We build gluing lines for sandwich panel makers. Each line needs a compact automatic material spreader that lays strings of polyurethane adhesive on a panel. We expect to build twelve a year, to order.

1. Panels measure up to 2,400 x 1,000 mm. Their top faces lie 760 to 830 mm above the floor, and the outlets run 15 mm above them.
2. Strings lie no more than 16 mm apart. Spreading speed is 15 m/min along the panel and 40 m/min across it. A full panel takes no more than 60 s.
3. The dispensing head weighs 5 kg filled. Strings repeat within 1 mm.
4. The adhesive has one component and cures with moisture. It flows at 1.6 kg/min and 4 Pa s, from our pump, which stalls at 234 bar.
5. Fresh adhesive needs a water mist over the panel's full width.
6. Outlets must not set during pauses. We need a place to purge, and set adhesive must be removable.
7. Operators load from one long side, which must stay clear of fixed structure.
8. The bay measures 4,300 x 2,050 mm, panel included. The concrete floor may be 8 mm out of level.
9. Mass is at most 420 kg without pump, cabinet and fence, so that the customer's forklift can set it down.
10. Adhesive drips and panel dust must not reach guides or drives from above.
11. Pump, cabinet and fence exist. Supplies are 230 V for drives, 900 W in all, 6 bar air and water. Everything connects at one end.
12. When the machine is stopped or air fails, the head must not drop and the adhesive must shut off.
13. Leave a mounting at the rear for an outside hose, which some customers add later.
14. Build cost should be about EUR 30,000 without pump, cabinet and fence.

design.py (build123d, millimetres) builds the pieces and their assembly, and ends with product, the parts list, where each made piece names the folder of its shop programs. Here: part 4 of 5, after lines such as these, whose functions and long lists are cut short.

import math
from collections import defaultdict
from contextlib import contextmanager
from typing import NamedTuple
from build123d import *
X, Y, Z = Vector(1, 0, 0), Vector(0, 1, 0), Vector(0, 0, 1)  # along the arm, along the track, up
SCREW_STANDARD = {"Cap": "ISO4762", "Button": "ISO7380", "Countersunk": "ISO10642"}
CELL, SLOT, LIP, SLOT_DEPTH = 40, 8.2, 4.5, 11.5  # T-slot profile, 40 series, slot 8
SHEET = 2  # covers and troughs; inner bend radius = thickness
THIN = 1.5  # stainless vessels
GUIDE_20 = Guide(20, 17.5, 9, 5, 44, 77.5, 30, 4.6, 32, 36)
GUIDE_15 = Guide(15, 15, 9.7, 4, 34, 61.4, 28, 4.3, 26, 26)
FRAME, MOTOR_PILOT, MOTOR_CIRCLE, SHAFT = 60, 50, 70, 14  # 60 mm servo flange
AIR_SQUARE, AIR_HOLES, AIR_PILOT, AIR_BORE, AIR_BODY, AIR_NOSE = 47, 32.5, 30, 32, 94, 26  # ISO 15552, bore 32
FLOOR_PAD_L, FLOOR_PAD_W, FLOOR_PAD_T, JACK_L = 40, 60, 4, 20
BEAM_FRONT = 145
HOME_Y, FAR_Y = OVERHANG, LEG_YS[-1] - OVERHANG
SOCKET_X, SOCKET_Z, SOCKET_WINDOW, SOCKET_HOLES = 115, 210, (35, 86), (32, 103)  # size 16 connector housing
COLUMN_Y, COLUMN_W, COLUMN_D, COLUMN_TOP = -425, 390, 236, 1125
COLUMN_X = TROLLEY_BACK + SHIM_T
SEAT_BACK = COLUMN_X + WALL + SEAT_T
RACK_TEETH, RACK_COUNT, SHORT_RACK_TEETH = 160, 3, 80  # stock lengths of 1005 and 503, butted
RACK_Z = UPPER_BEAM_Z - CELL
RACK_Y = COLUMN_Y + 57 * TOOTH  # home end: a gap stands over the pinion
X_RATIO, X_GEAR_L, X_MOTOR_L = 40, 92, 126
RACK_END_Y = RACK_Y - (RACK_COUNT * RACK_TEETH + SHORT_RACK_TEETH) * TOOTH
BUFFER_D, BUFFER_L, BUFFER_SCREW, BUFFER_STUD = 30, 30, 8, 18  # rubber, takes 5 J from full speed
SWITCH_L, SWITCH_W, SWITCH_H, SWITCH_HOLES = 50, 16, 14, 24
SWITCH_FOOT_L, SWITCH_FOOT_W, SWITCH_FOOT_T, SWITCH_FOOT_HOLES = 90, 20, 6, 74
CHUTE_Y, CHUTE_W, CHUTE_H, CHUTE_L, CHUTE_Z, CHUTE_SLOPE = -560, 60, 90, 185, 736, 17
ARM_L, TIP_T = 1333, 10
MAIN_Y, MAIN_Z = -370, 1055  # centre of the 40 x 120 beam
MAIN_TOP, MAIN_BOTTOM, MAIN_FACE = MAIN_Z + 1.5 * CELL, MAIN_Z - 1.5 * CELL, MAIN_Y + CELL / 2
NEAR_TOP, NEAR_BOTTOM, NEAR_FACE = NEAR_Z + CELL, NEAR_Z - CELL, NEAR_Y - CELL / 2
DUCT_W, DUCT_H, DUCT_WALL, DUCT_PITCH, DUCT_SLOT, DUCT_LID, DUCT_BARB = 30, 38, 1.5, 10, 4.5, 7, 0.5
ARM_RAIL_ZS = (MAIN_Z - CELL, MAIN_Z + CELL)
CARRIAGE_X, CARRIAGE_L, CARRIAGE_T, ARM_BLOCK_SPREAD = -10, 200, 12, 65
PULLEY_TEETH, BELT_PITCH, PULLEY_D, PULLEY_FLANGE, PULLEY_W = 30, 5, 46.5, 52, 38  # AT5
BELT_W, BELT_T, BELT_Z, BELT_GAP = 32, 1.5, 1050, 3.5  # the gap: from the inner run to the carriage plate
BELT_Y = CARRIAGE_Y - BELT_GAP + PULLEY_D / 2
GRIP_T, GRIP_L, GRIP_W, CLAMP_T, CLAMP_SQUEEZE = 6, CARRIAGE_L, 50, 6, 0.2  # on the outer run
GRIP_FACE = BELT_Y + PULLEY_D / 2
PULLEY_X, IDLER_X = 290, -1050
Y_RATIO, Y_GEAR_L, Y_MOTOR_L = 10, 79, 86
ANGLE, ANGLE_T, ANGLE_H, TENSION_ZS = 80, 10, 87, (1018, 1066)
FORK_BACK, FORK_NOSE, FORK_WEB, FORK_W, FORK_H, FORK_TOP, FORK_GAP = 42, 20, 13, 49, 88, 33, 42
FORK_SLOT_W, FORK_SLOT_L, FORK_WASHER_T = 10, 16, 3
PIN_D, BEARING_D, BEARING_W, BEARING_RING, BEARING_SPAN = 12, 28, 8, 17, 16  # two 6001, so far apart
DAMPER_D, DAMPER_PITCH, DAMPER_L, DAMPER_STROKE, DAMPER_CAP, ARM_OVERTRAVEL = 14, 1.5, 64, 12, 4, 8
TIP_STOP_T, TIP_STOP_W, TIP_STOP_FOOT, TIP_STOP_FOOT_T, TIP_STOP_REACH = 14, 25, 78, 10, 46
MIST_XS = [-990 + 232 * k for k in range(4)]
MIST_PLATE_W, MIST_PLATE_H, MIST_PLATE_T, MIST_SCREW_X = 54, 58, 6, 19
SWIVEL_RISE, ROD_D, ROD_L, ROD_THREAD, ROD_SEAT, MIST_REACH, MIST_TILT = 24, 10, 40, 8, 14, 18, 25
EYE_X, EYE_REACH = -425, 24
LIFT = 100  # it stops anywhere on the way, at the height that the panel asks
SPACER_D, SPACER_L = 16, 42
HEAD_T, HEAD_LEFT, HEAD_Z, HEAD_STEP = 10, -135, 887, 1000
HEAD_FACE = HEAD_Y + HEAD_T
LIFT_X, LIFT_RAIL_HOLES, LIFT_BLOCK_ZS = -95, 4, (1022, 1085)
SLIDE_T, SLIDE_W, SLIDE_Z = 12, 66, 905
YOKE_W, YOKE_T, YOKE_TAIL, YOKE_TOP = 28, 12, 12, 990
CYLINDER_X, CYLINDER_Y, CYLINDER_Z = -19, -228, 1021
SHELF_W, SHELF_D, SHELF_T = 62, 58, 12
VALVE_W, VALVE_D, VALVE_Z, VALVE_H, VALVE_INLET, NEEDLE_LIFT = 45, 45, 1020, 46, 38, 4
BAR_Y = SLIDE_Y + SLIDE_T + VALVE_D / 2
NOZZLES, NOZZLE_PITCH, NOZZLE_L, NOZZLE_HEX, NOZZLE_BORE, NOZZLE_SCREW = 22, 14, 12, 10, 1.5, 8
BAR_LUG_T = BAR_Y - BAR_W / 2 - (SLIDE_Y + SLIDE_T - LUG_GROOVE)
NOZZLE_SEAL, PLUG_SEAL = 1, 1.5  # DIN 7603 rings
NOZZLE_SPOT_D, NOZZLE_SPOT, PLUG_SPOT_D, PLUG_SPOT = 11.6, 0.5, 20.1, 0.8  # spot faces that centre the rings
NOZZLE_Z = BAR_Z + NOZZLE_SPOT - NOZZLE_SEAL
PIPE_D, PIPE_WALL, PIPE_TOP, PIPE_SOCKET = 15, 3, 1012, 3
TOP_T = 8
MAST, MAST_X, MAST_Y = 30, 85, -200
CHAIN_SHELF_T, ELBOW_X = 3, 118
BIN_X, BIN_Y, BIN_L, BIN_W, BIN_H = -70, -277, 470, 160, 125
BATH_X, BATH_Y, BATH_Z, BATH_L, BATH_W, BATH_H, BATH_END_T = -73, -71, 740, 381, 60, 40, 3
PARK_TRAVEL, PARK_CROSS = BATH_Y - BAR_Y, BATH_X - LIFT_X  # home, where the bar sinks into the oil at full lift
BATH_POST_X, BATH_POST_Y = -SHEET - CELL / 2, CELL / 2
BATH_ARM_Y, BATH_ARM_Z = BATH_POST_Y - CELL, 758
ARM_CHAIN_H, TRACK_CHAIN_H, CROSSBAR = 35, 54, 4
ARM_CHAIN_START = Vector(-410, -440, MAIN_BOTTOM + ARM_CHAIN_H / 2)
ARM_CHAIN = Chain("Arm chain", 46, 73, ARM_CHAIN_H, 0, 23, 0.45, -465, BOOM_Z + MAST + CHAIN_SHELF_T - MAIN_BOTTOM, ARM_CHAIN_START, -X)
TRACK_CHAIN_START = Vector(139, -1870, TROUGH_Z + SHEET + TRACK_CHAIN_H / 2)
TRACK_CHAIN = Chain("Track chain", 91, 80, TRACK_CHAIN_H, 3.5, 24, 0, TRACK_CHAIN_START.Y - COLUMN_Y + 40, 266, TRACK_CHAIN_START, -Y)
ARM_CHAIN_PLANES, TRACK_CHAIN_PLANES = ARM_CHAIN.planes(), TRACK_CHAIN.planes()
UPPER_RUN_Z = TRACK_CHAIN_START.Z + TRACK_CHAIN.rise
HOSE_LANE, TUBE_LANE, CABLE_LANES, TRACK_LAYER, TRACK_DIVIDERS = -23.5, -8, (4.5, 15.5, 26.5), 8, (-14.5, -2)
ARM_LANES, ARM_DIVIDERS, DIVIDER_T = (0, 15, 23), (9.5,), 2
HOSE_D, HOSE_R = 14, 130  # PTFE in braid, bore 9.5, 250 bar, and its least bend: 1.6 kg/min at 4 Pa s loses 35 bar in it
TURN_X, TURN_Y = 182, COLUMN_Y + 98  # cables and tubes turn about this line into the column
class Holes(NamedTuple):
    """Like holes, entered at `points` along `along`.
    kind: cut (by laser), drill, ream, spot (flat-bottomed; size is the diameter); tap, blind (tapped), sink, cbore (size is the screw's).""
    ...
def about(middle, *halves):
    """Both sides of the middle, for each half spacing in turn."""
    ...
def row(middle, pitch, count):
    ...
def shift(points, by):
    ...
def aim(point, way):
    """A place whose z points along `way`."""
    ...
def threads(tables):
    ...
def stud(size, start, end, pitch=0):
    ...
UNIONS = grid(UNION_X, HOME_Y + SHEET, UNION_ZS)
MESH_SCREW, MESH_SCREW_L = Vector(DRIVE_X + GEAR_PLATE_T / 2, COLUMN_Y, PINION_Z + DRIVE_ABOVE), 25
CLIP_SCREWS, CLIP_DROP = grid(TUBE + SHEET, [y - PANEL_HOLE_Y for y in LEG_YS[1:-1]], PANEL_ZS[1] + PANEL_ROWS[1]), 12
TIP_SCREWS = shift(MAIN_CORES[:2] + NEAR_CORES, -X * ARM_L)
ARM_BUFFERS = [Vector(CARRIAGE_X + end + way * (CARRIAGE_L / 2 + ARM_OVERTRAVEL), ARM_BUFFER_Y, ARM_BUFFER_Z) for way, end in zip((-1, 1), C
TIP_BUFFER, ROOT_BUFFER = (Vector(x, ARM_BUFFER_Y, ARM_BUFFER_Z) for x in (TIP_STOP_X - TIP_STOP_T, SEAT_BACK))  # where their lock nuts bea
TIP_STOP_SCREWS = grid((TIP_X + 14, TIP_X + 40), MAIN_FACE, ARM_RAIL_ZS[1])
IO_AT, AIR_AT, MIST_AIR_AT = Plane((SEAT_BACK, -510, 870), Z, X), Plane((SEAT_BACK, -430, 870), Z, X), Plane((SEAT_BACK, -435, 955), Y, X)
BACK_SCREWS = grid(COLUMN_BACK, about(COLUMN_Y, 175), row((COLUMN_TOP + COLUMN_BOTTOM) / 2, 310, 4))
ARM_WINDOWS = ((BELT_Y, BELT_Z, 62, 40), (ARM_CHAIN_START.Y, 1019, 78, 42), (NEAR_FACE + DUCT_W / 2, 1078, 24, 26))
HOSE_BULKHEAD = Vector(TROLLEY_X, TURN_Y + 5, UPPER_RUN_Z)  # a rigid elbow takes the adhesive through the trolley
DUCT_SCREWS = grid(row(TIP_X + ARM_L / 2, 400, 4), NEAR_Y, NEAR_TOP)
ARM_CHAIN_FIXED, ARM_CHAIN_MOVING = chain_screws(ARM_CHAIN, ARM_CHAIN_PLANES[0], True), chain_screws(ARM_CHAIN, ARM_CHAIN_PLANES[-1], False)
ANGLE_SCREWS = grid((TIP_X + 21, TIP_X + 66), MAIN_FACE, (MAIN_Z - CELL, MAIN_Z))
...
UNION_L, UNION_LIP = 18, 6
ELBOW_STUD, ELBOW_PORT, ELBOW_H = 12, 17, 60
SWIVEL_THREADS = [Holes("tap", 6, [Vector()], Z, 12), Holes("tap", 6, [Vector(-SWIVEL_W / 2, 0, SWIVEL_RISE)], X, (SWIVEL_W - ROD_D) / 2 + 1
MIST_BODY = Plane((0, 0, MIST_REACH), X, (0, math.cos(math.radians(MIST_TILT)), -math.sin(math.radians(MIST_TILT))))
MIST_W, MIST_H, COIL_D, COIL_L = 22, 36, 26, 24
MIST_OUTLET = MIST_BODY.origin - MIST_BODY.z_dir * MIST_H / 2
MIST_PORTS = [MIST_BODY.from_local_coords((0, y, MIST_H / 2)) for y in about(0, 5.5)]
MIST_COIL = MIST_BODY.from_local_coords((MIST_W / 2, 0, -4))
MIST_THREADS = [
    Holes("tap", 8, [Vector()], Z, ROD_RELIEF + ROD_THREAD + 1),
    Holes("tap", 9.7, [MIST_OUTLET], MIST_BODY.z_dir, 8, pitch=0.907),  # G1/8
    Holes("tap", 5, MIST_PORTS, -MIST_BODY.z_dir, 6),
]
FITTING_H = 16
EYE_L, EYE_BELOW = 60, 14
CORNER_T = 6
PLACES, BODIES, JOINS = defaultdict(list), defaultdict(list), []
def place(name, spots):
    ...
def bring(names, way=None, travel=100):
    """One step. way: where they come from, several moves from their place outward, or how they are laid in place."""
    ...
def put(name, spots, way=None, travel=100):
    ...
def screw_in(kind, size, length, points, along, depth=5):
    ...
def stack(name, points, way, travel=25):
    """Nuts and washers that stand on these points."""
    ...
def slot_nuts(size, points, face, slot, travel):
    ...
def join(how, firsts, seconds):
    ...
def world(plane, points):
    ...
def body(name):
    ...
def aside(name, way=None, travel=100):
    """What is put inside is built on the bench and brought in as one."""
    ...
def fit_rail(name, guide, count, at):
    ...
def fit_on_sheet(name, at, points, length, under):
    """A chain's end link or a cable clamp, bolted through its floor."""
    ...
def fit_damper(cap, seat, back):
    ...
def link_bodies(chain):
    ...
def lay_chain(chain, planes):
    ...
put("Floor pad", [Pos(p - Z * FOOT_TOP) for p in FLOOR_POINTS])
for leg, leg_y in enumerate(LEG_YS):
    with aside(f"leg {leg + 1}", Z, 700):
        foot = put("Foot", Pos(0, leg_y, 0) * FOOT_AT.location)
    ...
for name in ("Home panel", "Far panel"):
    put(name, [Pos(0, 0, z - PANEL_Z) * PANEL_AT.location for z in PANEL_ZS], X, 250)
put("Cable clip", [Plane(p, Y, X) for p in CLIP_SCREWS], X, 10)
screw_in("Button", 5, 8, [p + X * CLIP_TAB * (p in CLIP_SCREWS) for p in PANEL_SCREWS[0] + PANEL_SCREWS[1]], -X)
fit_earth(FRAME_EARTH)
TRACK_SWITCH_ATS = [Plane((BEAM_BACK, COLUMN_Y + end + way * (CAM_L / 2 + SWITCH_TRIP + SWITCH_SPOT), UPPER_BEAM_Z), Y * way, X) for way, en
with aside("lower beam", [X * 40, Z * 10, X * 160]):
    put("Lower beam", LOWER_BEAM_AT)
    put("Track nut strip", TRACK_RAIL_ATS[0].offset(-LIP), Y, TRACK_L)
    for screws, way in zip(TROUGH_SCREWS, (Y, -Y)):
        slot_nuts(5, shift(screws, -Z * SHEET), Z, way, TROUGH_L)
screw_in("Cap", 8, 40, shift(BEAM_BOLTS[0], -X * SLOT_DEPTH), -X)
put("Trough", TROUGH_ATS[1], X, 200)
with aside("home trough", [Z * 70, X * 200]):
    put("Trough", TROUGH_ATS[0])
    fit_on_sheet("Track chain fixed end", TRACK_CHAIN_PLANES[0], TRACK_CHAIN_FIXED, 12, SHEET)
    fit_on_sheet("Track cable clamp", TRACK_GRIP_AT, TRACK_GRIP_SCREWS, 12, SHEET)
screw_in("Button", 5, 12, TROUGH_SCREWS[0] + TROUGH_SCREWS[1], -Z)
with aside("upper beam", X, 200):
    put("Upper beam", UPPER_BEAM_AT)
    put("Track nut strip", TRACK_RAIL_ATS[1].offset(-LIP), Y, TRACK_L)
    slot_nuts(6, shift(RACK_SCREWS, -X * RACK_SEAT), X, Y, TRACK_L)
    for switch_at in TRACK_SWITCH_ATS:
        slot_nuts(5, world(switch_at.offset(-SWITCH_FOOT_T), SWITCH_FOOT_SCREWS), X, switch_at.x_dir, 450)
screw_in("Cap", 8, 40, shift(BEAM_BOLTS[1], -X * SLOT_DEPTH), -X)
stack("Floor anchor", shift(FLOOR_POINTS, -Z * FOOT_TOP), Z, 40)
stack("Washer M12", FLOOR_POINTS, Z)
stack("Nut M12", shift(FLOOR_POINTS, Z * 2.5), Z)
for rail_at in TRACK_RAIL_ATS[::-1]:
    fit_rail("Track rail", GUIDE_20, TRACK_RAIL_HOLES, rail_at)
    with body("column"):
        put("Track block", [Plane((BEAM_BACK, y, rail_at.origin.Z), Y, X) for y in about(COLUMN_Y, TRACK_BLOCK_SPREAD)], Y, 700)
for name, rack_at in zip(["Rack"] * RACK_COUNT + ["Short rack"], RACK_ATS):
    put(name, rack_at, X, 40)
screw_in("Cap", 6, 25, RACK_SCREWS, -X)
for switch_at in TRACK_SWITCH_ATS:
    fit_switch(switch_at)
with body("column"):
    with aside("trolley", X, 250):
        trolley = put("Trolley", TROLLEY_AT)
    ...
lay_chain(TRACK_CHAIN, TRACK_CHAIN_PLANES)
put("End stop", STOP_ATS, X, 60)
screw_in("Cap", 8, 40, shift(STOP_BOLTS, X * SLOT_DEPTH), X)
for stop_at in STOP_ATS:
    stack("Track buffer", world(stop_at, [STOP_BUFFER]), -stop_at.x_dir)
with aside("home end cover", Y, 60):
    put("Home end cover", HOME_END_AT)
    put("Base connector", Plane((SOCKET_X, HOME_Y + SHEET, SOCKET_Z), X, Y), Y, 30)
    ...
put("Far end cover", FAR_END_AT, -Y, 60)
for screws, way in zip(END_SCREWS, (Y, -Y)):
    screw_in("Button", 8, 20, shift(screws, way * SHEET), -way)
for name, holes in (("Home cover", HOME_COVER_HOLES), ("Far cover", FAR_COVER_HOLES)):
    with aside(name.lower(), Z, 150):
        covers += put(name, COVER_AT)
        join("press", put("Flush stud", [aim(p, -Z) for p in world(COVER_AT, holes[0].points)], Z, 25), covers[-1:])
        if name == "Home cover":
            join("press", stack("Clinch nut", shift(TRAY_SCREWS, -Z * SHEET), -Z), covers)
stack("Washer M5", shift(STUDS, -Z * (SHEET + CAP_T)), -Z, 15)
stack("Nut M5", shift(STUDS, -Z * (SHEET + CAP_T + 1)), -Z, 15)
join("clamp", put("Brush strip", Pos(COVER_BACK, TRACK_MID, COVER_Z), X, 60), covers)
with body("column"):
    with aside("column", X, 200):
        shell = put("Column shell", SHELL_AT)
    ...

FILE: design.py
with body("carriage"):
    put("Arm block", [Plane((x, MAIN_FACE, z), X, Y) for z in ARM_RAIL_ZS for x in about(CARRIAGE_X, ARM_BLOCK_SPREAD)], -X, ARM_L)
    put("Carriage plate", CARRIAGE_AT, Y, 60)
    screw_in("Cap", 4, 12, shift(ARM_BLOCK_SCREWS, -Y * BLOCK_CBORE_15), -Y)
    put("Belt anchor", BELT_ANCHOR_AT, Y, 30)
    screw_in("Cap", 6, 25, shift(BELT_ANCHOR_SCREWS, Y * (ANCHOR_T - BELT_ANCHOR_CBORE)), -Y, 15)
    put("Belt grip", Plane((CARRIAGE_X, GRIP_FACE, BELT_Z), X, -Y), Y, 20)

with body("column"):
    put("Tip plate", TIP_AT, -X, 30)
    screw_in("Countersunk", 8, 30, shift(TIP_SCREWS, -X * TIP_T), X)
    put("Idler angle", ANGLE_AT, Y, 30)
    screw_in("Countersunk", 8, 20, shift(ANGLE_SCREWS, Y * ANGLE_T), -Y)
    put("Tip stop", TIP_STOP_AT, Y, 30)
    screw_in("Cap", 8, 20, shift(TIP_STOP_SCREWS, Y * TIP_STOP_FOOT_T), -Y)
    fit_damper(ARM_BUFFERS[0], TIP_BUFFER, -X)
    IDLER = Vector(IDLER_X, BELT_Y, BELT_Z)
    with aside("idler fork", Y, 100):
        put("Idler fork", FORK_AT)
        with aside("idler", X, 70):
            with body("idler"):
                idler = put("Idler", Pos(IDLER - Z * PULLEY_W / 2))
            for way in (-Z, Z):
                if way == Z:
                    put("Bearing sleeve", Pos(IDLER - Z * BEARING_SPAN / 2), Z, PULLEY_W)
                seat = aim(IDLER + way * BEARING_SPAN / 2, way)
                with body("idler"):
                    outer = place("Bearing outer ring", seat)
                bring(outer + place("Bearing inner ring", seat), way, 20)
                join("press", outer, idler)
                put("Bearing collar", seat * Pos(0, 0, BEARING_W), way, 15)
        put("Idler pin", Pos(IDLER + Z * FORK_TOP), Z, FORK_H + 10)
        put("Clip", Pos(IDLER + Z * (FORK_TOP - FORK_H - CLIP_T - 0.05)), -X, 30)
    screw_in("Button", 6, 25, TENSION_SCREWS, X)
    stack("Fork washer", [FORK_SCREW + Y * FORK_W], Y)
    screw_in("Cap", 6, 60, [FORK_SCREW + Y * (FORK_W + FORK_WASHER_T)], -Y)
    # The belt is open-ended: it is threaded round both wheels, each end is clamped on 20 teeth of the grip, and the two
    # screws at the tip draw it to 1000 N a run, the drive's peak force. Here it is one closed loop
    put("Belt", Pos((IDLER_X + PULLEY_X) / 2, BELT_Y, BELT_Z), "threaded")

with body("carriage"):
    put("Belt clamp", [Plane((CARRIAGE_X + x, GRIP_FACE + CLAMP_T, BELT_Z), X, -Y) for x in CLAMP_XS], Y, 20)
    screw_in("Button", 4, 20, shift(GRIP_SCREWS, Y * (GRIP_T + CLAMP_T)), -Y)

# ---- head
CYLINDER_AT = Plane((CYLINDER_X, CYLINDER_Y, CYLINDER_Z))
SOLENOID_AT = Plane(SOLENOID, Z, -Y)
with body("carriage"):
    stack("Spacer", SPACERS, Y, 50)
    with aside("head plate", Y, 60):
        put("Head plate", HEAD_AT)
        fit_rail("Lift rail", GUIDE_15, LIFT_RAIL_HOLES, Plane((LIFT_X, HEAD_FACE, LIFT_RAIL_Z), Z, Y))
        put("Cylinder shelf", SHELF_AT, Y, 30)
        screw_in("Cap", 5, 20, shift(SHELF_SCREWS, -Y * HEAD_T), Y)
        cylinder = place("Cylinder barrel", CYLINDER_AT)
        with body("lift"):
            bring(cylinder + place("Cylinder rod", CYLINDER_AT), Z, 120)
        screw_in("Cap", 6, 25, shift(CYLINDER_SCREWS, -Z * SHELF_T), Z, 130)
    screw_in("Button", 6, 60, shift(SPACERS, Y * (SPACER_L + HEAD_T)), -Y)
    FLOW_ATS = [Plane(p, Z, X) for p in world(CYLINDER_AT, CYLINDER_PORTS)]
    put("Flow control", FLOW_ATS, X, 20)
    LIFT_SENSOR = CYLINDER_AT.origin + Vector(0, AIR_SQUARE / 2 - 3, CYLINDER_L / 2)
    join("clamp", put("Lift sensor", Pos(LIFT_SENSOR), Y, 20), cylinder)

with body("lift"):
    put("Lift block", [Plane((LIFT_X, HEAD_FACE, z), Z, Y) for z in LIFT_BLOCK_ZS], Z, 150)
    put("Rod nut", Pos(ROD_END), -Z, 30)
    put("Yoke", YOKE_AT, -Z, 30)
    put("Slide plate", SLIDE_AT, Y, 30)
    screw_in("Cap", 4, 12, shift(LIFT_BLOCK_SCREWS, -Y * BLOCK_CBORE_15), -Y)
    screw_in("Cap", 6, 20, shift(YOKE_SCREWS, Y * SLIDE_T), -Y)
    stack("Rod nut", [ROD_END - Z * YOKE_T], -Z)
    VALVE = Vector(LIFT_X, BAR_Y, VALVE_Z)
    valve = place("Adhesive valve", Pos(VALVE))
    with body("needle"):
        bring(valve + place("Valve needle", Pos(VALVE)), Y, 50)
    screw_in("Cap", 5, 55, shift(VALVE_SCREWS, Y * VALVE_D), -Y)
    with aside("spreader bar", -Z, 60):
        bar = put("Spreader bar", BAR_AT)
        pipe = put("Feed pipe", Pos(PIPE_MOUTH - Z * PIPE_SOCKET), Z, 20)
        join("weld", pipe + put("Bar lug", BAR_LUG_AT, -Y, 20), bar)
        for end in BAR_ENDS:
            put("Plug seal", end.offset(-PLUG_SPOT), end.z_dir, 5)
            put("Screw plug", end.offset(PLUG_SEAL - PLUG_SPOT), end.z_dir, 20)
        stack("Nozzle seal", shift(NOZZLE_POINTS, Z * NOZZLE_SPOT), -Z, 5)
        put("Nozzle", [Pos(p.X, p.Y, NOZZLE_Z) for p in NOZZLE_POINTS], -Z, 15)
        # The nut's cutting ring bites into the pipe and stays on it; the nut itself turns
        join("crimp", put("Union nut", Pos(LIFT_X, BAR_Y, VALVE_Z - OUTLET_L - UNION_LIP), Z, 30), pipe)
    screw_in("Cap", 6, 25, shift(LUG_SCREWS, Y * BAR_LUG_T), -Y)

with body("carriage"):
    with aside("mast", Z, 60):
        put("Top plate", TOP_AT)
        put("Mast", MAST_AT, Z, 20)
        screw_in("Cap", 6, 20, shift(MAST_FOOT, -Z * TOP_T), Z)
        put("Head valve block", SOLENOID_AT, -Y, 30)
        screw_in("Cap", 4, 30, shift(SOLENOID_SCREWS, -Y * SOLENOID_H), Y)
    put("Limit flag", FLAG_AT, Z, 30)
    screw_in("Cap", 5, 20, FLAG_SCREWS + shift(TOP_SCREWS[0][2:] + TOP_SCREWS[1], Z * TOP_T), -Z)
    boom = put("Boom", BOOM_AT, Z, 30)
    screw_in("Cap", 6, 35, shift(MAST_HEAD, Z * (MAST - SLOT_DEPTH * MAST / CELL)), -Z)
    join("press", put("Boom cap", BOOM_AT.offset(BOOM_L), -Y, 20), boom)
    put("Chain shelf", CHAIN_SHELF_AT, Z, 20)
    fit_on_sheet("Arm chain moving end", ARM_CHAIN_PLANES[-1], ARM_CHAIN_MOVING, 45, CHAIN_SHELF_T + MAST)
    put("Hose elbow", Pos(ELBOW), Z, 30)
    stack("Nut M8", [ELBOW - Z * CHAIN_SHELF_T], -Z)
    fit_on_sheet("Arm end clamp", ARM_END_AT, ARM_END_SCREWS, 16, CHAIN_SHELF_T)
lay_chain(ARM_CHAIN, ARM_CHAIN_PLANES)

# ---- duct, mist units and covers
MIST_VALVE_RISE = MIST_PLATE_T + ROD_SEAT + ROD_L
with body("column"):
    duct = put("Duct", Pos(DUCT_ORIGIN), Z, 60)
    screw_in("Button", 5, 12, shift(DUCT_SCREWS, Z * DUCT_WALL), -Z)
    for number, at in enumerate(MIST_ATS):
        with aside(f"mist clamp {number + 1}", -Y, 30):
            put("Mist plate", at)
            put("Swivel clamp", at.offset(MIST_PLATE_T), -Y, 20)
            screw_in("Countersunk", 6, 16, [at.origin], -Y)
        screw_in("Button", 5, 16, world(at, MIST_SCREWS), Y)
        valve_at = at.offset(MIST_VALVE_RISE)
        up = valve_at.from_local_coords(MIST_BODY.z_dir) - valve_at.origin
        with aside(f"mist valve {number + 1}", -Y, 50):
            bring(place("Mist valve", valve_at) + place("Mist coil", Plane(valve_at.from_local_coords(MIST_COIL), up, X)))
            put("Mist rod", at.offset(MIST_PLATE_T + ROD_SEAT), Y, 20)
            stack("Mist nozzle", world(valve_at, [MIST_OUTLET]), -up)
            put("Tube fitting", [Plane(p, X, up) for p in world(valve_at, MIST_PORTS)], up, 20)
        screw_in("Cap", 6, 12, world(at, [Vector(-ROD_D / 2 - 12, 0, MIST_PLATE_T + SWIVEL_RISE)]), X)
    put("Sensor bracket", EYE_AT, -Y, 30)
    screw_in("Button", 5, 12, world(EYE_AT, EYE_SCREWS), Y)
    EYE = EYE_AT.origin - Y * EYE_REACH
    with aside("panel sensor", Z, 30):
        put("Panel sensor", Pos(EYE + Z * EYE_T))
        stack("Sensor nut", [EYE + Z * EYE_T], Z, 60)
    stack("Sensor nut", [EYE], -Z)
    join("snap", put("Duct lid", Pos(DUCT_ORIGIN + Z * DUCT_H), Z, 20), duct)
    with aside("back cover", X, 60):
        back = put("Back cover", BACK_AT)
        doubler = put("Chute plate", CHUTE_PLATE_AT, X, 30)
        chute = put("Chute", CHUTE_AT, X, 30)
        join("weld", back + chute, doubler)
        join("weld", put("Chute cheek", CHUTE_AT * Plane.XZ.offset(-CHUTE_W / 2).location, Y, 30), doubler + chute)
        CHUTE_FLOOR = Plane(CHUTE_AT)
        screw_in("Button", 6, 16, world(CHUTE_FLOOR, [CHUTE_SCREW + Z * SHEET]), -CHUTE_FLOOR.z_dir)
        stack("Nut M6", world(CHUTE_FLOOR, [CHUTE_SCREW]), -CHUTE_FLOOR.z_dir, 30)
    screw_in("Button", 4, 8, shift(BACK_SCREWS, X * SHEET), -X)

# ---- oil bath and purge bin
BATH_CORNER = Vector(BATH_POST_X, BATH_ARM_Y + CELL / 2, BATH_ARM_Z - CELL / 2)
put("Bath post", BATH_POST_AT, -X, 60)
screw_in("Cap", 5, 40, shift(BATH_BOLTS, -X * (CELL - SLOT_DEPTH)), X)
slot_nuts(8, [BATH_CORNER - Z * CELL / 2], -Y, Z, 120)
with aside("bath arm", -Y, 40):
    put("Bath arm", BATH_ARM_AT)
    slot_nuts(6, [BATH_ARM_BOLT - Y * CELL], Y, X, 200)
    slot_nuts(8, [BATH_CORNER - Y * CELL / 2], -Z, X, 200)
screw_in("Cap", 6, 35, [BATH_ARM_BOLT - Y * SLOT_DEPTH], -Y)
put("Corner bracket", Plane(BATH_CORNER, -Y, -Z), -Y, 60)
screw_in("Button", 8, 16, [BATH_CORNER - Y * CELL / 2 - Z * CORNER_T], Z)
screw_in("Button", 8, 16, [BATH_CORNER - Z * CELL / 2 - Y * CORNER_T], Y)
with aside("bath", -Y, 160):
    bath = put("Bath body", Pos(BATH_X, BATH_Y, BATH_Z))
    for way in (-1, 1):
        join("weld", put("Bath end", Plane((BATH_X + way * (BATH_L + BATH_END_T) / 2 - BATH_END_T / 2, BATH_Y, BATH_Z), Y, X), X * way, 20), bath)
for way in (-1, 1):
    screw_in("Button", 8, 20, [Vector(BATH_X + way * (BATH_L / 2 + BATH_END_T), BATH_ARM_Y, BATH_ARM_Z)], -X * way)
tray = put("Bin tray", TRAY_AT, Z, 40)
screw_in("Button", 5, 8, shift(TRAY_SCREWS, Z * SHEET), -Z)
with aside("bin", [Z * 40, -X * 520]):
    bin_body = put("Bin body", Pos(BIN_X, BIN_Y, BIN_Z))
    for way in (-1, 1):
        join("weld", put("Bin end", Plane((BIN_X + way * (BIN_L - THIN) / 2 - THIN / 2, BIN_Y, BIN_Z), Y, X), X * way, 20), bin_body)
    join("rests", put("Bin liner", Pos(BIN_X, BIN_Y, BIN_Z), Z, 140), bin_body)
join("rests", bin_body, tray)


# ================================================================ cables and hoses
def cable(diameter, finish, *spots):
    """spots: (body, point) or (body, point, direction); a missing direction is taken from the neighbours."""
    points = [Vector(s[1]) for s in spots]
    way = lambda k: ((points[min(k + 1, len(points) - 1)] - points[k]).normalized() if k + 1 < len(points) else Vector()) + ((points[k] - points[k - 1]).normalized() if k else Vector())
    return {"d": diameter, "finish": finish, "through": [[s[0], p, (s[2] if len(s) > 2 else way(k)).normalized()] for k, (s, p) in enumerate(zip(spots, points))]}


def through_chain(chain, planes, fixed, moving, across, layer):
    return [(name, at.from_local_coords((chain.pitch / 2, across, layer)), at.x_dir) for name, at in zip([fixed, *link_bodies(chain), moving], planes)]


def quarter(name, start, heading, toward, radius):
    """A right-angled bend: its start, middle and end."""
    turned_by = lambda a: (name, start + (heading * math.sin(a) + toward * (1 - math.cos(a))) * radius, heading * math.cos(a) + toward * math.sin(a))
    return [turned_by(math.radians(a)) for a in (0, 45, 90)]


def along_track(start, lane, layer):
    """From the home end cover along the trough, through the track chain and the clamp at its moving end."""
    chain = through_chain(TRACK_CHAIN, TRACK_CHAIN_PLANES, "frame", "column", lane, TRACK_LAYER * layer)
    low, high = chain[0][1], chain[-1][1]
    return [("frame", start, -Y), ("frame", (low.X, -200, low.Z), -Y), ("frame", (low.X, low.Y + 100, low.Z), -Y), *chain, ("column", (high.X, TRACK_END_AT.origin.Y, high.Z), Y)]


def track_run(start, lane, layer, x, top):
    """On through the grommet, and up the column's home side at x."""
    turn = quarter("column", Vector(TRACK_CHAIN_START.X - lane, TURN_Y, UPPER_RUN_Z + TRACK_LAYER * layer), Y, X, turn_radius(lane))
    inside, radius = turn[-1][1] + X * (x - TURN_X), 40
    return [*along_track(start, lane, layer), *turn, *quarter("column", inside - X * radius, X, Z, radius), ("column", (x, inside.Y, top), Z)]


def plug(motor, length, which):
    return motor.from_local_coords((FRAME / 2 + PLUG_H, 0, (PLUG_ZS[0], -length - PLUG_ZS[1])[which]))


def port(at, ports, k, height):
    return at.from_local_coords((*ports[k], height + 10))


def socket(module, side=0):
    return Vector(SOCKET_X + side, HOME_Y + SHEET - 14, SOCKET_Z + row(0, 15, 4)[module])


def arm_run(across):
    """From the column through the arm chain to the boom."""
    chain = through_chain(ARM_CHAIN, ARM_CHAIN_PLANES, "column", "carriage", across, 0)
    low = chain[0][1]
    return [("column", (SEAT_BACK + 15, low.Y, low.Z), -X), ("column", (COLUMN_X - 20, low.Y, low.Z), -X), ("column", (low.X + 80, low.Y, low.Z), -X), *chain]


def to_head_block(across, y_port):
    y = ARM_CHAIN_START.Y + across
    clamp = Vector(ARM_END_AT.origin.X + 12, y, ELBOW.Z + ARM_CHAIN_H / 2)
    return [*quarter("carriage", clamp, X, Y, 45 - across), ("carriage", (150, -300, 1255)), ("carriage", SOLENOID + Vector(14, -10, y_port), -X)]


def duct_run(start, lane, exit_x):
    """From a port in the column through the duct and out of a slot."""
    y, z = (middle + off for middle, off in zip(ARM_WINDOWS[2], DUCT_WAYS[lane][:2]))
    slot = DUCT_ORIGIN.X + DUCT_PITCH * round((exit_x - DUCT_ORIGIN.X) / DUCT_PITCH)
    swing = ("column", (325 + 2 * lane, (start.Y + y) / 2, (start.Z + z) / 2))
    inside = [("column", (SEAT_BACK + 30, y, z), -X), ("column", (COLUMN_X - 10, y, z), -X), ("column", (slot + 80, y, z), -X)]
    return [("column", start, X), swing, *inside, ("column", (slot + 16, NEAR_FACE + 20, NEAR_TOP + 27), -X), ("column", (slot, NEAR_FACE + 4, NEAR_TOP + 27), -Y), ("column", (slot, NEAR_FACE - 6, NEAR_TOP + 27), -Y)]


def mist_lines(k):
    at = MIST_ATS[k].offset(MIST_VALVE_RISE)
    up, x = at.from_local_coords(MIST_BODY.z_dir) - at.origin, MIST_XS[k]
    water, air = shift(world(at, MIST_PORTS), up * FITTING_H)
    coil = at.from_local_coords(MIST_COIL) + X * COIL_L / 2 + up * (COIL_D / 2 + 6)
    spread = 35 * (k - 1.5)
    return [
        cable(4, "white plastic", *duct_run(port(MANIFOLD_AT, MANIFOLD_PORTS, k + 1, MANIFOLD_H), k, x + spread + 15), ("column", water, -up)),
        cable(4, "white plastic", *duct_run(port(MIST_AIR_AT, AIR_PORTS, k + 1, AIR_H), k + 4, x + spread + 55), ("column", air, -up)),
        cable(3, "light grey plastic", *duct_run(port(IO_AT, IO_PORTS, k + 6, IO_H), k + 8, x + 45), ("column", coil, -up)),
    ]


def through_face(y, z):
    return [("column", (COLUMN_X - 5, y, z), X), ("column", (SEAT_BACK + 15, y, z), X)]


def into(point, reach=55):
    """Ends on a socket that faces the back of the column."""
    return [("column", point + X * reach - Z * reach, Z), ("column", point, -X)]


def out_of(point, y, z):
    """From a socket that faces the back of the column, round to the way into the arm."""
    return [("column", point, X), ("column", (point.X + 60, (point.Y + y) / 2, (point.Z + z) / 2))]


UNION_ENDS = shift(UNIONS, -Y * 20)
VALVE_TUBE, VALVE_HOSE = VALVE + VALVE_AIR + Z * VALVE_AIR_H, VALVE + Vector(-VALVE_INLET, 0, INLET_TOP)
HOSE_RISE = quarter("column", HOSE_BULKHEAD + X * (BULKHEAD_L + 15), X, Z, HOSE_R)
HOSE_CREST = quarter("column", Vector(SEAT_BACK + 20 + HOSE_R, ARM_CHAIN_START.Y, ARM_CHAIN_START.Z - HOSE_R), Z, -X, HOSE_R)
FLOW_PORTS = [at.from_local_coords((20, 0, 13)) for at in FLOW_ATS]
SWITCH_ENDS = [at.origin + Z * (SWITCH_FOOT_T + SWITCH_H / 2) + X * way * SWITCH_L / 2 for at, way in zip(ARM_SWITCH_ATS, (-1, 1))]
EARTH_PIN = socket(0, -9) - Z * 13.5
BESIDE_CHAIN = MAIN_Y - CELL / 2 - 6


def motor_cable(diameter, finish, pin, motor, length, which):
    """which: 0 is the power cable, in the chain's outer layer; 1 the encoder's."""
    end = plug(motor, length, which)
    if motor is X_MOTOR:
        x = end.X - 55 * (1 - which)
        run, tail = (CABLE_LANES[0], 1 - 2 * which, x, end.Z + 30), [("column", (x, COLUMN_Y + 70, end.Z + 100), -Y), ("column", end, -Z)]
    else:
        run, tail = (CABLE_LANES[1], 1 - 2 * which, end.X + 20 * which, 640), [("column", end + Vector(10 * which, 15 * which - 55, -70), Z), ("column", end, Y)]
    return cable(diameter, finish, *track_run(pin, *run), *tail)


def track_switch_cable(at, x):
    start = at.origin + X * (SWITCH_FOOT_T + SWITCH_H / 2) + at.x_dir * SWITCH_L / 2
    beyond = (RACK_Y + 45) if at.x_dir.Y > 0 else RACK_END_Y - 80
    over = [("frame", (start.X, start.Y + at.x_dir.Y * 35, RACK_Z + 16), at.x_dir), ("frame", (start.X, beyond - at.x_dir.Y * 15, RACK_Z + 16), at.x_dir), ("frame", (start.X - 3, beyond + at.x_dir.Y * 5, RACK_Z - 15), -Z)]
    under = [("frame", (BEAM_FRONT, beyond, RACK_Z - 45), -X), ("frame", (x, -40, RACK_Z - 55), -Y) if at.x_dir.Y > 0 else ("frame", (x, beyond + 80, RACK_Z - 45), Y)]
    clipped = [("frame", p + Vector(3, 0, -CLIP_DROP), Y) for p in [CLIP_SCREWS[-1] - Y * 300, *CLIP_SCREWS[::-1], CLIP_SCREWS[0] + Y * 500]]
    home = [("frame", (x, -80, RACK_Z - 110), -Z)] if at.x_dir.Y > 0 else [*clipped, ("frame", (x, -60, RACK_Z - 130), -Z)]
    return cable(4, "black rubber", ("frame", start, at.x_dir), *over, *under, *home, ("frame", socket(3, 10 * at.x_dir.Y), Y))


# Rails, all from the cabinet through the base connector:
#   X servo drive, 230 V, and its 24 V 0.3 A brake output: orange cable, 4 x 0.75 + 2 x 0.5 mm2
#     limited to 2.35 A and 3.75 A peak, which is the gearbox's 40 and 64 N m, or 1000 and 1600 N at the rack
#   Y servo drive, 230 V: orange cable, 4 x 0.75 mm2; each motor cable earths its motor
#     limited to 2.8 A and 5.5 A peak, which is 12 N m and the gearbox's peak of 24, or 500 and 1000 N in the belt
#   earth, 6 mm2 green and yellow, to a stud on the home leg and one in the column
#   absolute encoders, 5 V 0.2 A from their drives: green cables
#   24 V 4 A for sensors, 24 V 2 A for valves, and field bus, grey cable, to the IO block: two arm limit switches, panel sensor,
#     four mist coils of 0.15 A, the air valve's coil of 0.1 A, and the head cable to the head valve block
#     (lift up, lift down and adhesive solenoids of 0.1 A, lift sensor)
#   the two track limit switches go straight to the PLC's inputs
# In the cabinet each drive has a C10 breaker behind a type B residual current device, each 24 V rail its fuse.
# The cell's fence and light barrier guard belt, rack and pinion.
# Air: 6 bar through the air valve to the head, and on through the mist regulator, at 1 to 2 bar, to the mist valves.
# The PLC stops the lift at any height by the lift sensor: the 5/3 valve centres, and the check valves lock both chambers.
# The stop button and light barrier work the safety relay in the cabinet: both drives stop and then lose torque, the brake falls,
# and the valves' rail is cut, so that the lift stays where it is, the adhesive valve shuts and the air valve vents the rest.
CABLES = [
    motor_cable(9, "orange plastic", socket(0), X_MOTOR, X_MOTOR_L, 0),
    motor_cable(7, "green plastic", socket(1, 8), X_MOTOR, X_MOTOR_L, 1),
    motor_cable(9, "orange plastic", socket(2), Y_MOTOR, Y_MOTOR_L, 0),
    motor_cable(7, "green plastic", socket(1, -8), Y_MOTOR, Y_MOTOR_L, 1),
    cable(7, "grey plastic", *track_run(socket(3), CABLE_LANES[2], -1, 335, 560), *into(port(IO_AT, IO_PORTS, 0, IO_H))),
    cable(8, "blue plastic", *track_run(UNION_ENDS[0], TUBE_LANE, 1, 350, 600), *into(port(AIR_AT, AIR_PORTS, 0, AIR_H))),
    cable(8, "white plastic", *track_run(UNION_ENDS[1], TUBE_LANE, -1, 420, 600), ("column", (430, -570, 820)), *into(port(MANIFOLD_AT, MANIFOLD_PORTS, 0, MANIFOLD_H))),
    cable(8, "blue plastic", ("column", port(AIR_AT, AIR_PORTS, 2, AIR_H), X), ("column", (315, -445, 915), Z), ("column", port(MIST_AIR_AT, AIR_PORTS, 0, AIR_H), -X)),
    cable(4, "black rubber", ("column", port(IO_AT, IO_PORTS, 5, IO_H), X), ("column", (305, -480, 860), Y), ("column", port(AIR_AT, AIR_PORTS, 3, AIR_H), -X)),
    cable(HOSE_D, "#d8d4c4 plastic", *along_track(UNION_ENDS[2], HOSE_LANE, 0), ("column", HOSE_BULKHEAD - X * BULKHEAD_REACH - Y * BULKHEAD_NIPPLE, Y)),
    cable(HOSE_D, "#d8d4c4 plastic", ("column", HOSE_BULKHEAD + X * BULKHEAD_L, X), *HOSE_RISE, *HOSE_CREST, *arm_run(ARM_LANES[0]), ("carriage", ELBOW + Z * ELBOW_PORT - X * 16, X)),
    cable(10, "#d8d4c4 plastic", ("carriage", ELBOW + Z * ELBOW_H, Z), ("carriage", (120, -415, 1455)), ("carriage", (4, -330, 1507)), ("carriage", (-150, -250, 1440)), ("carriage", (-192, BAR_Y, 1296)), ("lift", VALVE_HOSE, -Z)),
    cable(6, "black rubber", *out_of(port(AIR_AT, AIR_PORTS, 1, AIR_H), -425, 1010), *arm_run(ARM_LANES[1]), *to_head_block(ARM_LANES[1], 8)),
    cable(6, "black rubber", *out_of(port(IO_AT, IO_PORTS, 1, IO_H), -417, 1010), *arm_run(ARM_LANES[2]), *to_head_block(ARM_LANES[2], -8)),
    cable(8, "black rubber", ("carriage", SOLENOID + Vector(-14, -10, 22), -X), ("carriage", (10, -210, 1268)), ("carriage", (-70, BAR_Y, 1302)), ("carriage", (-92, BAR_Y, 1255)), ("lift", VALVE_TUBE, -Z)),
    cable(6, "white plastic", ("carriage", SOLENOID + Vector(-14, -12, 8), -X), ("carriage", (38, CYLINDER_Y, 1252)), ("carriage", FLOW_PORTS[1], -Z)),
    cable(6, "white plastic", ("carriage", SOLENOID + Vector(-14, -12, -8), -X), ("carriage", (40, CYLINDER_Y - 8, 1170)), ("carriage", FLOW_PORTS[0], -Z)),
    cable(3, "black rubber", ("carriage", LIFT_SENSOR + Vector(0, 7, LIFT_SENSOR_L / 2), Z), ("carriage", (CYLINDER_X + 25, -195, 1200), X), ("carriage", SOLENOID + Vector(-14, -5, -22), X)),
    cable(4, "black rubber", ("column", SWITCH_ENDS[1], X), ("column", (185, -385, 1126)), ("column", (200, -410, 1085)), ("column", (195, -412, 1050)), *through_face(*SWITCH_WAYS[1]), ("column", (350, -470, 920)), ("column", port(IO_AT, IO_PORTS, 2, IO_H), -X)),
    cable(4, "black rubber", ("column", SWITCH_ENDS[0], -X), ("column", (-1065, -395, 1127)), ("column", (-1096, BESIDE_CHAIN, 1070), -Z), ("column", (-1050, BESIDE_CHAIN, 1003), X), ("column", (120, BESIDE_CHAIN, 1003), X), *through_face(*SWITCH_WAYS[0]), ("column", (340, -470, 910)), ("column", port(IO_AT, IO_PORTS, 3, IO_H), -X)),
    cable(4, "white plastic", *duct_run(port(IO_AT, IO_PORTS, 4, IO_H), 12, EYE_X + 45), ("column", EYE + Z * (EYE_T + EYE_L - EYE_BELOW), -Z)),
    *[line for k in range(len(MIST_XS)) for line in mist_lines(k)],
    *[track_switch_cable(at, x) for at, x in zip(TRACK_SWITCH_ATS, (96, 110))],
    cable(5, "#9cb82a plastic", ("frame", EARTH_PIN + Vector(0, 5, -4), -Z), ("frame", (106, 58, 128), -Z), ("frame", (84, 58, 105), -X), ("frame", (60, 50, 105), -X), ("frame", FRAME_EARTH.from_local_coords(LUG_END), Z)),
    cable(5, "#9cb82a plastic", *track_run(EARTH_PIN + X * 18, CABLE_LANES[2], 1, 285, 680), ("column", COLUMN_EARTH.from_local_coords(LUG_END), Z)),
]


def chain_joints(chain, planes, fixed):
    names, turns = link_bodies(chain), chain.turns()
    most = max(max(turns) + 2, 31)
    axis = chain.out.cross(Z)
    return [{"name": name, "type": "hinge", "on": before, "moves": name, "at": at.origin, "axis": axis, "range": [-turn, most - turn], "limp": True} for before, name, at, turn in zip([fixed, *names], names, planes[1:], turns)]


def chain_loop(chain, planes, moving):
    return {"between": [link_bodies(chain)[-1], moving], "at": planes[-1].origin, "axis": chain.out.cross(Z)}


def chain_angles(chain, moved):
    return {name: round(now - drawn, 4) for name, now, drawn in zip(link_bodies(chain), chain.turns(moved), chain.turns())}


def spreading():
    near, far, strips, height = -400, -1100, (-720, -370), 0.6 * LIFT
    corners, moves = [(0, 0, 0, 0), (near, strips[0], 0, 0)], []
    for cross in strips:
        corners += [(near, cross, height, 0), (near, cross, height, NEEDLE_LIFT), (far, cross, height, NEEDLE_LIFT), (far, cross, height, 0)]
        near, far = far, near
    corners += [(near, strips[-1], 0, 0), (PARK_TRAVEL, PARK_CROSS, 0, 0), (PARK_TRAVEL, PARK_CROSS, LIFT, 0)]
    for a, b in zip(corners, corners[1:]):
        steps = math.ceil(math.dist(a[:2], b[:2]) / 22) or 1
        for k in range(1, steps + 1):
            travel, cross, lift, needle = (p + (q - p) * k / steps for p, q in zip(a, b))
            angles = {**chain_angles(TRACK_CHAIN, -travel), **chain_angles(ARM_CHAIN, -cross)}
            moves.append({"move": {"travel": travel, "cross": cross, "lift": lift, "needle": needle, **angles}, "seconds": 0.5 if a[2] != b[2] else 0.04, "steady": True})
    return moves

def copies(name, piece):
    return [spot * piece for spot in PLACES[name]]


def made(material, finish, tables=()):
    return {"material": material, "finish": finish, "threads": threads(tables)}


def bought(name, finish, material, grams, tables=(), studs=()):
    return {"bought": name, "finish": finish, "material": material, "grams": grams, "threads": threads(tables) + list(studs)}


STEEL, GALVANISED, STAINLESS = "mild steel S235", "galvanised steel DX51D", "stainless steel 304"
PLATE, EXTRUSION = "aluminium 6061-T6", "aluminium 6063-T6"
WHITE, RED, ZINC, SILVER = "#e4e4e6 paint", "#b3141a paint", "zinc steel", "aluminium"
MADE = {
    "Floor pad": made(STEEL, "blackened steel"),
    "Foot": made(STEEL, WHITE, FOOT_HOLES),
    "Home post": made(STEEL, WHITE),
    "Post": made(STEEL, WHITE),
    "Toe gusset": made(STEEL, WHITE),
    "Stub": made(STEEL, WHITE),
    "Pad": made(STEEL, WHITE),
    "Cap plate": made(STEEL, WHITE),
    "Home panel": made(GALVANISED, ZINC),
    "Far panel": made(GALVANISED, ZINC),
    "Lower beam": made(EXTRUSION, SILVER),
    "Upper beam": made(EXTRUSION, SILVER),
    "Track nut strip": made(STEEL, "steel"),
    "Trough": made(GALVANISED, ZINC),
    "Switch foot": made(PLATE, SILVER),
    "Trolley": made(STEEL, ZINC),
    "Drive plate": made(PLATE, SILVER),
    "Pinion": made("steel C45", "blackened steel"),
    "Limit cam": made(STEEL, ZINC),
    "Chain bracket": made(STEEL, ZINC),
    "End stop": made(STEEL, ZINC),
    "Home end cover": made(GALVANISED, ZINC),
    "Far end cover": made(GALVANISED, ZINC),
    "Home cover": made(GALVANISED, ZINC),
    "Far cover": made(GALVANISED, ZINC),
    "Column shell": made(STEEL, WHITE),
    "Arm seat": made(STEEL, WHITE),
    "Column lid": made(STEEL, WHITE),
    "Back cover": made(STEEL, WHITE),
    "Chute plate": made(STEEL, WHITE),
    "Chute": made(STEEL, WHITE),
    "Chute cheek": made(STEEL, WHITE),
    "Motor plate": made(PLATE, SILVER),
    "Main beam": made(EXTRUSION, SILVER),
    "Near beam": made(EXTRUSION, SILVER),
    "Arm nut strip": made(STEEL, "steel"),
    "Arm gusset": made(PLATE, RED),
    "Tip plate": made(PLATE, RED),
    "Chain floor": made(GALVANISED, ZINC),
    "Carriage plate": made(PLATE, SILVER),
    "Belt anchor": made(PLATE, SILVER),
    "Belt clamp": made(PLATE, SILVER),
    "Idler angle": made(EXTRUSION, SILVER),
    "Tip stop": made(STEEL, "blackened steel"),
    "Idler fork": made(PLATE, SILVER),
    "Idler": made(PLATE, SILVER),
    "Bearing collar": made("free-cutting steel 11SMnPb30", "blackened steel"),
    "Bearing sleeve": made("free-cutting steel 11SMnPb30", "blackened steel"),
    "Idler pin": made("steel C45", "blackened steel"),
    "Spacer": made(PLATE, SILVER),
    "Head plate": made(PLATE, SILVER),
    "Cylinder shelf": made(PLATE, SILVER),
    "Slide plate": made(PLATE, SILVER),
    "Yoke": made(STEEL, ZINC),
    "Spreader bar": made(STAINLESS, "stainless steel", BAR_HOLES),
    "Bar lug": made(STAINLESS, "stainless steel"),
    "Feed pipe": made(STAINLESS, "stainless steel"),
    "Nozzle": {**made("brass C360", "brass"), "threads": [stud(NOZZLE_SCREW, Z * NOZZLE_RELIEF, Z * NOZZLE_THREAD)]},
    "Top plate": made(STEEL, ZINC),
    "Limit flag": made(STEEL, ZINC),
    "Mast": made(PLATE, SILVER),
    "Boom": made(EXTRUSION, SILVER),
    "Chain shelf": made(STAINLESS, "stainless steel"),
    "Mist plate": made(PLATE, SILVER),
    "Mist rod": {**made("stainless steel 303", "stainless steel"), "threads": [stud(8, Z * (ROD_L + ROD_RELIEF), Z * (ROD_L + ROD_RELIEF + ROD_THREAD))]},
    "Sensor bracket": made(STAINLESS, "stainless steel"),
    "Bath post": made(EXTRUSION, SILVER),
    "Bath arm": made(EXTRUSION, SILVER),
    "Bath body": made(STAINLESS, "stainless steel"),
    "Bath end": made(STAINLESS, "stainless steel"),
    "Bin tray": made(STAINLESS, "stainless steel"),
    "Bin body": made(STAINLESS, "stainless steel"),
    "Bin end": made(STAINLESS, "stainless steel"),
}
X_SERVO, Y_SERVO = "AC servo motor 230 V 400 W, 1.27 N m, 3000 rpm, with brake and absolute encoder", "AC servo motor 230 V 400 W, 1.27 N m, 3000 rpm, with absolute encoder"
X_REDUCER, Y_REDUCER = (f"planetary gearbox size 60 with taper roller bearings, 3200 N radial, {ratio}:1, {rated} N m, {peak} peak" for ratio, rated, peak in ((X_RATIO, 40, 64), (Y_RATIO, 15, 24)))
AIR_CYLINDER, MIST_UNIT, DUCT_SET = "air cylinder ISO 15552, 32 x 100, 6 bar", "solenoid spray valve 24 V 3.5 W, air-assisted", "slotted wiring duct 30 x 38 with lid"
TRACK_GUIDE, ARM_GUIDE, LIFT_GUIDE = "linear ball guide size 20, 3820 long", "linear ball guide size 15, 1240 long", "linear ball guide size 15, 230 long"
TRACK_LINKS, ARM_LINKS = "energy chain 80 x 54, pitch 91, with dividers and shelf", "energy chain 73 x 35, pitch 46, with divider"
DOSING_VALVE = "air-operated needle valve, spring to shut, PTFE seals, 250 bar"
BLACK, NICKEL = "#1c1c20 plastic", "nickel"
BOUGHT = {
    **{name: {"bought": f"{SCREW_STANDARD[name.split()[0]]} {name.split()[-1]}"} for name in PLACES if name.split()[0] in SCREW_STANDARD and " screw " in name},
    **{f"Nut M{d}": {"bought": f"ISO4032 M{d}"} for d in (4, 5, 6, 8, 12)},
    **{f"Washer M{d}": {"bought": f"ISO7089 M{d}"} for d in (5, 8, 12)},
    **{f"Slot nut M{d}": bought(f"T-slot nut, slot 8, M{d}", ZINC, "steel", 12, slot_nut_thread(d)) for d in (5, 6, 8)},
    "Mesh screw": {"bought": f"ISO4017 M6x{MESH_SCREW_L}"},
    "Buffer nut": {"bought": f"ISO4035 M{DAMPER_D}x{DAMPER_PITCH}"},
    "Rod nut": {"bought": "ISO4035 M10x1.25"},
    "Sensor nut": {"bought": "ISO4035 M12x1"},
    "Union lock nut": bought("lock nut M16 x 1.5", NICKEL, "brass", 6, [Holes("tap", 16, [Vector()], Z, 5, pitch=1.5)]),
    "Levelling screw": {"bought": f"ISO4026 M10x{JACK_L}"},
    "Flush stud": {"bought": "STUD M5x16"},
    "Clinch nut": {"bought": "CLINCH M5"},
    "Dowel": {"bought": f"ISO2338 {DOWEL_D}x{DOWEL_L}"},
    "Clip": {"bought": "DIN6799 9"},
    "Bearing inner ring": {"bought": "BEARING 6001"},
    "Bearing outer ring": {"bought": "BEARING 6001"},
    "Floor anchor": bought("wedge anchor M12, for fixtures to 30 thick", ZINC, "steel", 33, studs=[stud(12, Z * 10, Z * ANCHOR_L)]),
    "Shaft washer": bought("mudguard washer 5.3 x 20 x 2", ZINC, "steel", 5),
    "Fork washer": bought("hardened clamping washer DIN 6340 M6", "blackened steel", "steel", 5),
    "Column shim": bought("slotted shim 50 x 50 x 2, laminated", "stainless steel", "stainless steel", 35),
    "Key": bought("parallel key DIN 6885 A 5 x 5 x 25", "steel", "steel", 5),
    "Track rail": bought(TRACK_GUIDE, "steel", "steel", 8440),
    "Track block": bought(TRACK_GUIDE, "steel", "steel", 300, block_threads(GUIDE_20)),
    "Arm rail": bought(ARM_GUIDE, "steel", "steel", 1800),
    "Arm block": bought(ARM_GUIDE, "steel", "steel", 180, block_threads(GUIDE_15)),
    "Lift rail": bought(LIFT_GUIDE, "steel", "steel", 330),
    "Lift block": bought(LIFT_GUIDE, "steel", "steel", 180, block_threads(GUIDE_15)),
    "Rack": bought(f"hardened rack, module 2, 24 x 24, {RACK_TEETH} teeth", "blackened steel", "steel", 4100),
    "Short rack": bought(f"hardened rack, module 2, 24 x 24, {SHORT_RACK_TEETH} teeth", "blackened steel", "steel", 2050),
    "X motor": bought(X_SERVO, "black paint", "aluminium", 1400),
    "X motor rotor": bought(X_SERVO, "steel", "steel", 350),
    "Y motor": bought(Y_SERVO, "black paint", "aluminium", 900),
    "Y motor rotor": bought(Y_SERVO, "steel", "steel", 300),
    "X gearbox": bought(X_REDUCER, "dark grey paint", "steel", 1160, gearbox_threads(X_GEAR_L)),
    "X gearbox input": bought(X_REDUCER, "steel", "steel", 130, hub_thread(X_GEAR_L)),
    "X gearbox output": bought(X_REDUCER, "steel", "steel", 310, OUTPUT_THREAD),
    "Y gearbox": bought(Y_REDUCER, "dark grey paint", "steel", 990, gearbox_threads(Y_GEAR_L)),
    "Y gearbox input": bought(Y_REDUCER, "steel", "steel", 100, hub_thread(Y_GEAR_L)),
    "Y gearbox output": bought(Y_REDUCER, "steel", "steel", 310, OUTPUT_THREAD),
    "Pulley": bought("timing pulley for 32 AT5, 30 teeth, bore 16 with keyway", SILVER, "aluminium", 145),
    "Belt": bought("toothed belt 32 AT5, steel cord", "#d9d9d0 plastic", "TPU", 310),
    "Belt grip": bought("toothed clamp plate for 32 AT5, 200 long", SILVER, "aluminium", 145),
    "Track buffer": bought(f"rubber buffer {BUFFER_D} x {BUFFER_L}, M{BUFFER_SCREW} stud", "black rubber", "rubber", 40, studs=[stud(BUFFER_SCREW, Vector(), -Z * BUFFER_STUD)]),
    "Arm buffer": bought("hydraulic shock absorber M14 x 1.5, stroke 12, 20 J", "blackened steel", "steel", 65, studs=[stud(DAMPER_D, -Z * DAMPER_NOSE, -Z * (DAMPER_NOSE + DAMPER_L), DAMPER_PITCH)]),
    "Nozzle seal": bought("sealing ring DIN 7603 A 8 x 11.5", SILVER, "aluminium", 0.15),
    "Plug seal": bought("sealing ring DIN 7603 A 16 x 20", SILVER, "aluminium", 0.45),
    "Cable clip": bought("P-clip for 4 mm cable", BLACK, "PA6", 0.3),
    "Duct grommet": bought("slit multi-cable grommet 24 x 26", "black rubber", "rubber EPDM", 12),
    "Limit switch": bought("inductive proximity switch 24 V PNP, 4 mm", "#d8451e plastic", "PBT", 25),
    "Track chain link": bought(TRACK_LINKS, BLACK, "PA6", 111),
    "Track chain fixed end": bought(TRACK_LINKS, BLACK, "PA6", 105),
    "Track chain moving end": bought(TRACK_LINKS, BLACK, "PA6", 105),
    "Arm chain link": bought(ARM_LINKS, BLACK, "PA6", 33),
    "Arm chain fixed end": bought(ARM_LINKS, BLACK, "PA6", 32),
    "Arm chain moving end": bought(ARM_LINKS, BLACK, "PA6", 32),
    "Track cable clamp": bought("split strain relief clamp, 9 ways", BLACK, "PA6", 55),
    "Arm cable clamp": bought("split strain relief clamp, 3 ways", BLACK, "PA6", 42),
    "Track end clamp": bought("split strain relief clamp, 9 ways, for the upper run", BLACK, "PA6", 55),
    "Arm end clamp": bought("split strain relief clamp, 2 ways", BLACK, "PA6", 13),
    "Track grommet": bought("slit multi-cable grommet 50 x 40", "black rubber", "rubber EPDM", 45),
    "Arm grommet": bought("slit multi-cable grommet 78 x 42", "black rubber", "rubber EPDM", 75),
    "Earth lug": bought("earth ring terminal M5, 6 mm2", NICKEL, "copper", 3),
    "Base connector": bought("heavy-duty connector size 16, modular, 500 V 16 A, with earth", "grey paint", "aluminium", 260),
    "Bulkhead union": bought("bulkhead union M16 x 1.5", "stainless steel", "stainless steel", 35, studs=[stud(16, Vector(), -Z * 20, 1.5)]),
    "Bulkhead elbow": bought("bulkhead hose elbow M16 x 1.5, 315 bar", "stainless steel", "stainless steel", 120, studs=[stud(16, Vector(), -Z * BULKHEAD_L, 1.5)]),
    "Brush strip": bought("clip-on brush strip, 13 mm bristles", BLACK, "PA6", 400),
    "Water manifold": bought("water manifold with regulator, 1 in, 4 out", SILVER, "aluminium", 320, MANIFOLD_THREADS),
    "IO block": bought("field bus I/O block 24 V 4 A, IP67, 10 ports", "dark grey plastic", "PBT", 330),
    "Air valve": bought("safety exhaust solenoid valve 24 V 2.4 W with 6 bar regulator, 1 in, 2 out", SILVER, "aluminium", 260),
    "Mist regulator": bought("air regulator 0.5 to 3 bar with distributor, 1 in, 4 out", SILVER, "aluminium", 230),
    "Head valve block": bought("valve block 24 V, 2.4 W a coil: 5/3 solenoid valve, centre vented, with piloted check valves, 3/2 solenoid valve, sensor input", "#dcdcd4 plastic", "aluminium", 150),
    "Cylinder barrel": bought(AIR_CYLINDER, SILVER, "aluminium", 600, CYLINDER_THREADS),
    "Cylinder rod": bought(AIR_CYLINDER, "chrome", "steel", 220, studs=[stud(10, -Z * AIR_NOSE, -Z * (AIR_NOSE + ROD_THREAD_L), 1.25)]),
    "Flow control": bought("one-way flow control G1/8", NICKEL, "brass", 30, studs=[stud(9.7, Vector(), -Z * 6, 0.907)]),
    "Lift sensor": bought("magnetic position sensor 24 V, range 100, analogue, with slot clamp", BLACK, "PA6", 25),
    "Valve needle": bought(DOSING_VALVE, "stainless steel", "stainless steel", 75),
    "Adhesive valve": bought(DOSING_VALVE, "stainless steel", "stainless steel", 1100, studs=[stud(22, Vector(), -Z * OUTLET_L, 1.5)]),
    "Union nut": bought("union nut 15L with cutting ring", "stainless steel", "stainless steel", 45, [Holes("tap", 22, [Z * UNION_L], -Z, UNION_L - UNION_LIP, pitch=1.5)]),
    "Screw plug": bought("screw plug DIN 908 M16 x 1.5", "stainless steel", "stainless steel", 24, studs=[stud(PLUG_D, Vector(), -Z * PLUG_L, PLUG_PITCH)]),
    "Hose elbow": bought("swivel hose elbow with mounting stud", "stainless steel", "stainless steel", 90, studs=[stud(8, Vector(), -Z * ELBOW_STUD)]),
    "Boom cap": bought("profile end cap 30 x 30", "#8d96a6 plastic", "PA6", 3),
    "Duct": bought(DUCT_SET, "#b4b2a8 plastic", "PVC", 250),
    "Duct lid": bought(DUCT_SET, "#cfcdc2 plastic", "PVC", 100),
    "Swivel clamp": bought("swivel rod clamp 10 mm, with brass thread inserts", "#3c62a0 plastic", "PA6-GF30", 50, SWIVEL_THREADS),
    "Mist valve": bought(MIST_UNIT, NICKEL, "brass", 130, MIST_THREADS),
    "Mist coil": bought(MIST_UNIT, BLACK, "PA6", 55),
    "Mist nozzle": bought("atomising nozzle G1/8", "brass", "brass", 40, studs=[stud(9.7, Vector(), -Z * 7, 0.907)]),
    "Tube fitting": bought("push-in fitting M5 for 4 mm tube", NICKEL, "brass", 4, studs=[stud(5, Vector(), -Z * 4.5)]),
    "Panel sensor": bought("photoelectric sensor M12, 24 V", NICKEL, "brass", 25, studs=[stud(12, -Z * EYE_BELOW, Z * (EYE_L - EYE_BELOW - 10), 1)]),
    "Corner bracket": bought("corner bracket 40 x 40", "black paint", "aluminium", 50),
    "Bin liner": {**bought("polythene bin liner", "#dfe1e6 plastic", "LDPE", 20), "flexible": True},
}

if __name__ == "__main__":
    assembly = Compound(children=[
        *copies("Floor pad", make_floor_pad()),  # Floor pad
        *copies("Foot", make_foot()),  # Foot
        *copies("Home post", make_home_post()),  # Home post
        *copies("Toe gusset", make_toe_gusset()),  # Toe gusset
        *copies("Stub", make_stub()),  # Stub
        *copies("Pad", make_pad()),  # Pad
        *copies("Cap plate", make_cap_plate()),  # Cap plate
        *copies("Levelling screw", make_levelling_screw()),  # Levelling screw
        *copies("Post", make_post()),  # Post
        *copies("Home panel", make_home_panel()),  # Home panel
        *copies("Far panel", make_far_panel()),  # Far panel
        *copies("Cable clip", make_cable_clip()),  # Cable clip
        *copies("Earth lug", make_earth_lug()),  # Earth lug
        *copies("Lower beam", make_lower_beam()),  # Lower beam
        *copies("Track nut strip", make_track_nut_strip()),  # Track nut strip
        *copies("Slot nut M5", make_slot_nut(5)),  # Slot nut M5
        *copies("Trough", make_trough()),  # Trough
        *copies("Track chain fixed end", chain_link(TRACK_CHAIN, 1)),  # Track chain fixed end
        *copies("Nut M5", make_nut(5, 8, 4.7)),  # Nut M5
        *copies("Track cable clamp", cable_clamp(TRACK_CHAIN, TRACK_WAYS)),  # Track cable clamp
        *copies("Upper beam", make_upper_beam()),  # Upper beam
        *copies("Slot nut M6", make_slot_nut(6)),  # Slot nut M6
        *copies("Floor anchor", make_floor_anchor()),  # Floor anchor
        *copies("Washer M12", make_washer(13, 24, 2.5)),  # Washer M12
        *copies("Nut M12", make_nut(12, 18, 10.8)),  # Nut M12
        *copies("Track rail", make_track_rail()),  # Track rail
        *copies("Rack", rack(RACK_TEETH)),  # Rack
        *copies("Short rack", rack(SHORT_RACK_TEETH)),  # Short rack
        *copies("Switch foot", make_switch_foot()),  # Switch foot
        *copies("Limit switch", make_limit_switch()),  # Limit switch
        *copies("Track block", ball_block(GUIDE_20)),  # Track block
        *copies("Trolley", make_trolley()),  # Trolley
        *copies("Dowel", make_pin(DOWEL_D, DOWEL_L)),  # Dowel
        *copies("Bulkhead elbow", make_bulkhead_elbow()),  # Bulkhead elbow
        *copies("Drive plate", make_drive_plate()),  # Drive plate
        *copies("X gearbox", gearbox_case(X_GEAR_L)),  # X gearbox
        *copies("X gearbox input", gearbox_input(X_GEAR_L)),  # X gearbox input
        *copies("X gearbox output", gearbox_output()),  # X gearbox output
        *copies("Key", make_key()),  # Key
        *copies("Pinion", make_pinion()),  # Pinion
        *copies("Shaft washer", make_washer(5.3, 20, 2)),  # Shaft washer
        *copies("Mesh screw", make_hexagon_screw(6, MESH_SCREW_L, 10, 4)),  # Mesh screw
        *copies("Nut M6", make_nut(6, 10, 5.2)),  # Nut M6
        *copies("Limit cam", make_limit_cam()),  # Limit cam
        *copies("Chain bracket", make_chain_bracket()),  # Chain bracket
        *copies("Track chain moving end", chain_link(TRACK_CHAIN, -1)),  # Track chain moving end
        *copies("Track end clamp", cable_clamp(TRACK_CHAIN, TRACK_WAYS, 1)),  # Track end clamp
        *copies("Track chain link", chain_link(TRACK_CHAIN)),  # Track chain link
        *copies("End stop", make_end_stop()),  # End stop
        *copies("Track buffer", make_track_buffer()),  # Track buffer
        *copies("Home end cover", make_home_end_cover()),  # Home end cover
        *copies("Base connector", make_base_connector()),  # Base connector
        *copies("Nut M4", make_nut(4, 7, 3.2)),  # Nut M4
        *copies("Bulkhead union", make_bulkhead_union()),  # Bulkhead union
        *copies("Union lock nut", make_nut(16, 20, 5)),  # Union lock nut
        *copies("Far end cover", make_far_end_cover()),  # Far end cover
        *copies("Home cover", make_home_cover()),  # Home cover
        *copies("Flush stud", make_flush_stud()),  # Flush stud
        *copies("Clinch nut", make_clinch_nut()),  # Clinch nut
        *copies("Far cover", make_far_cover()),  # Far cover
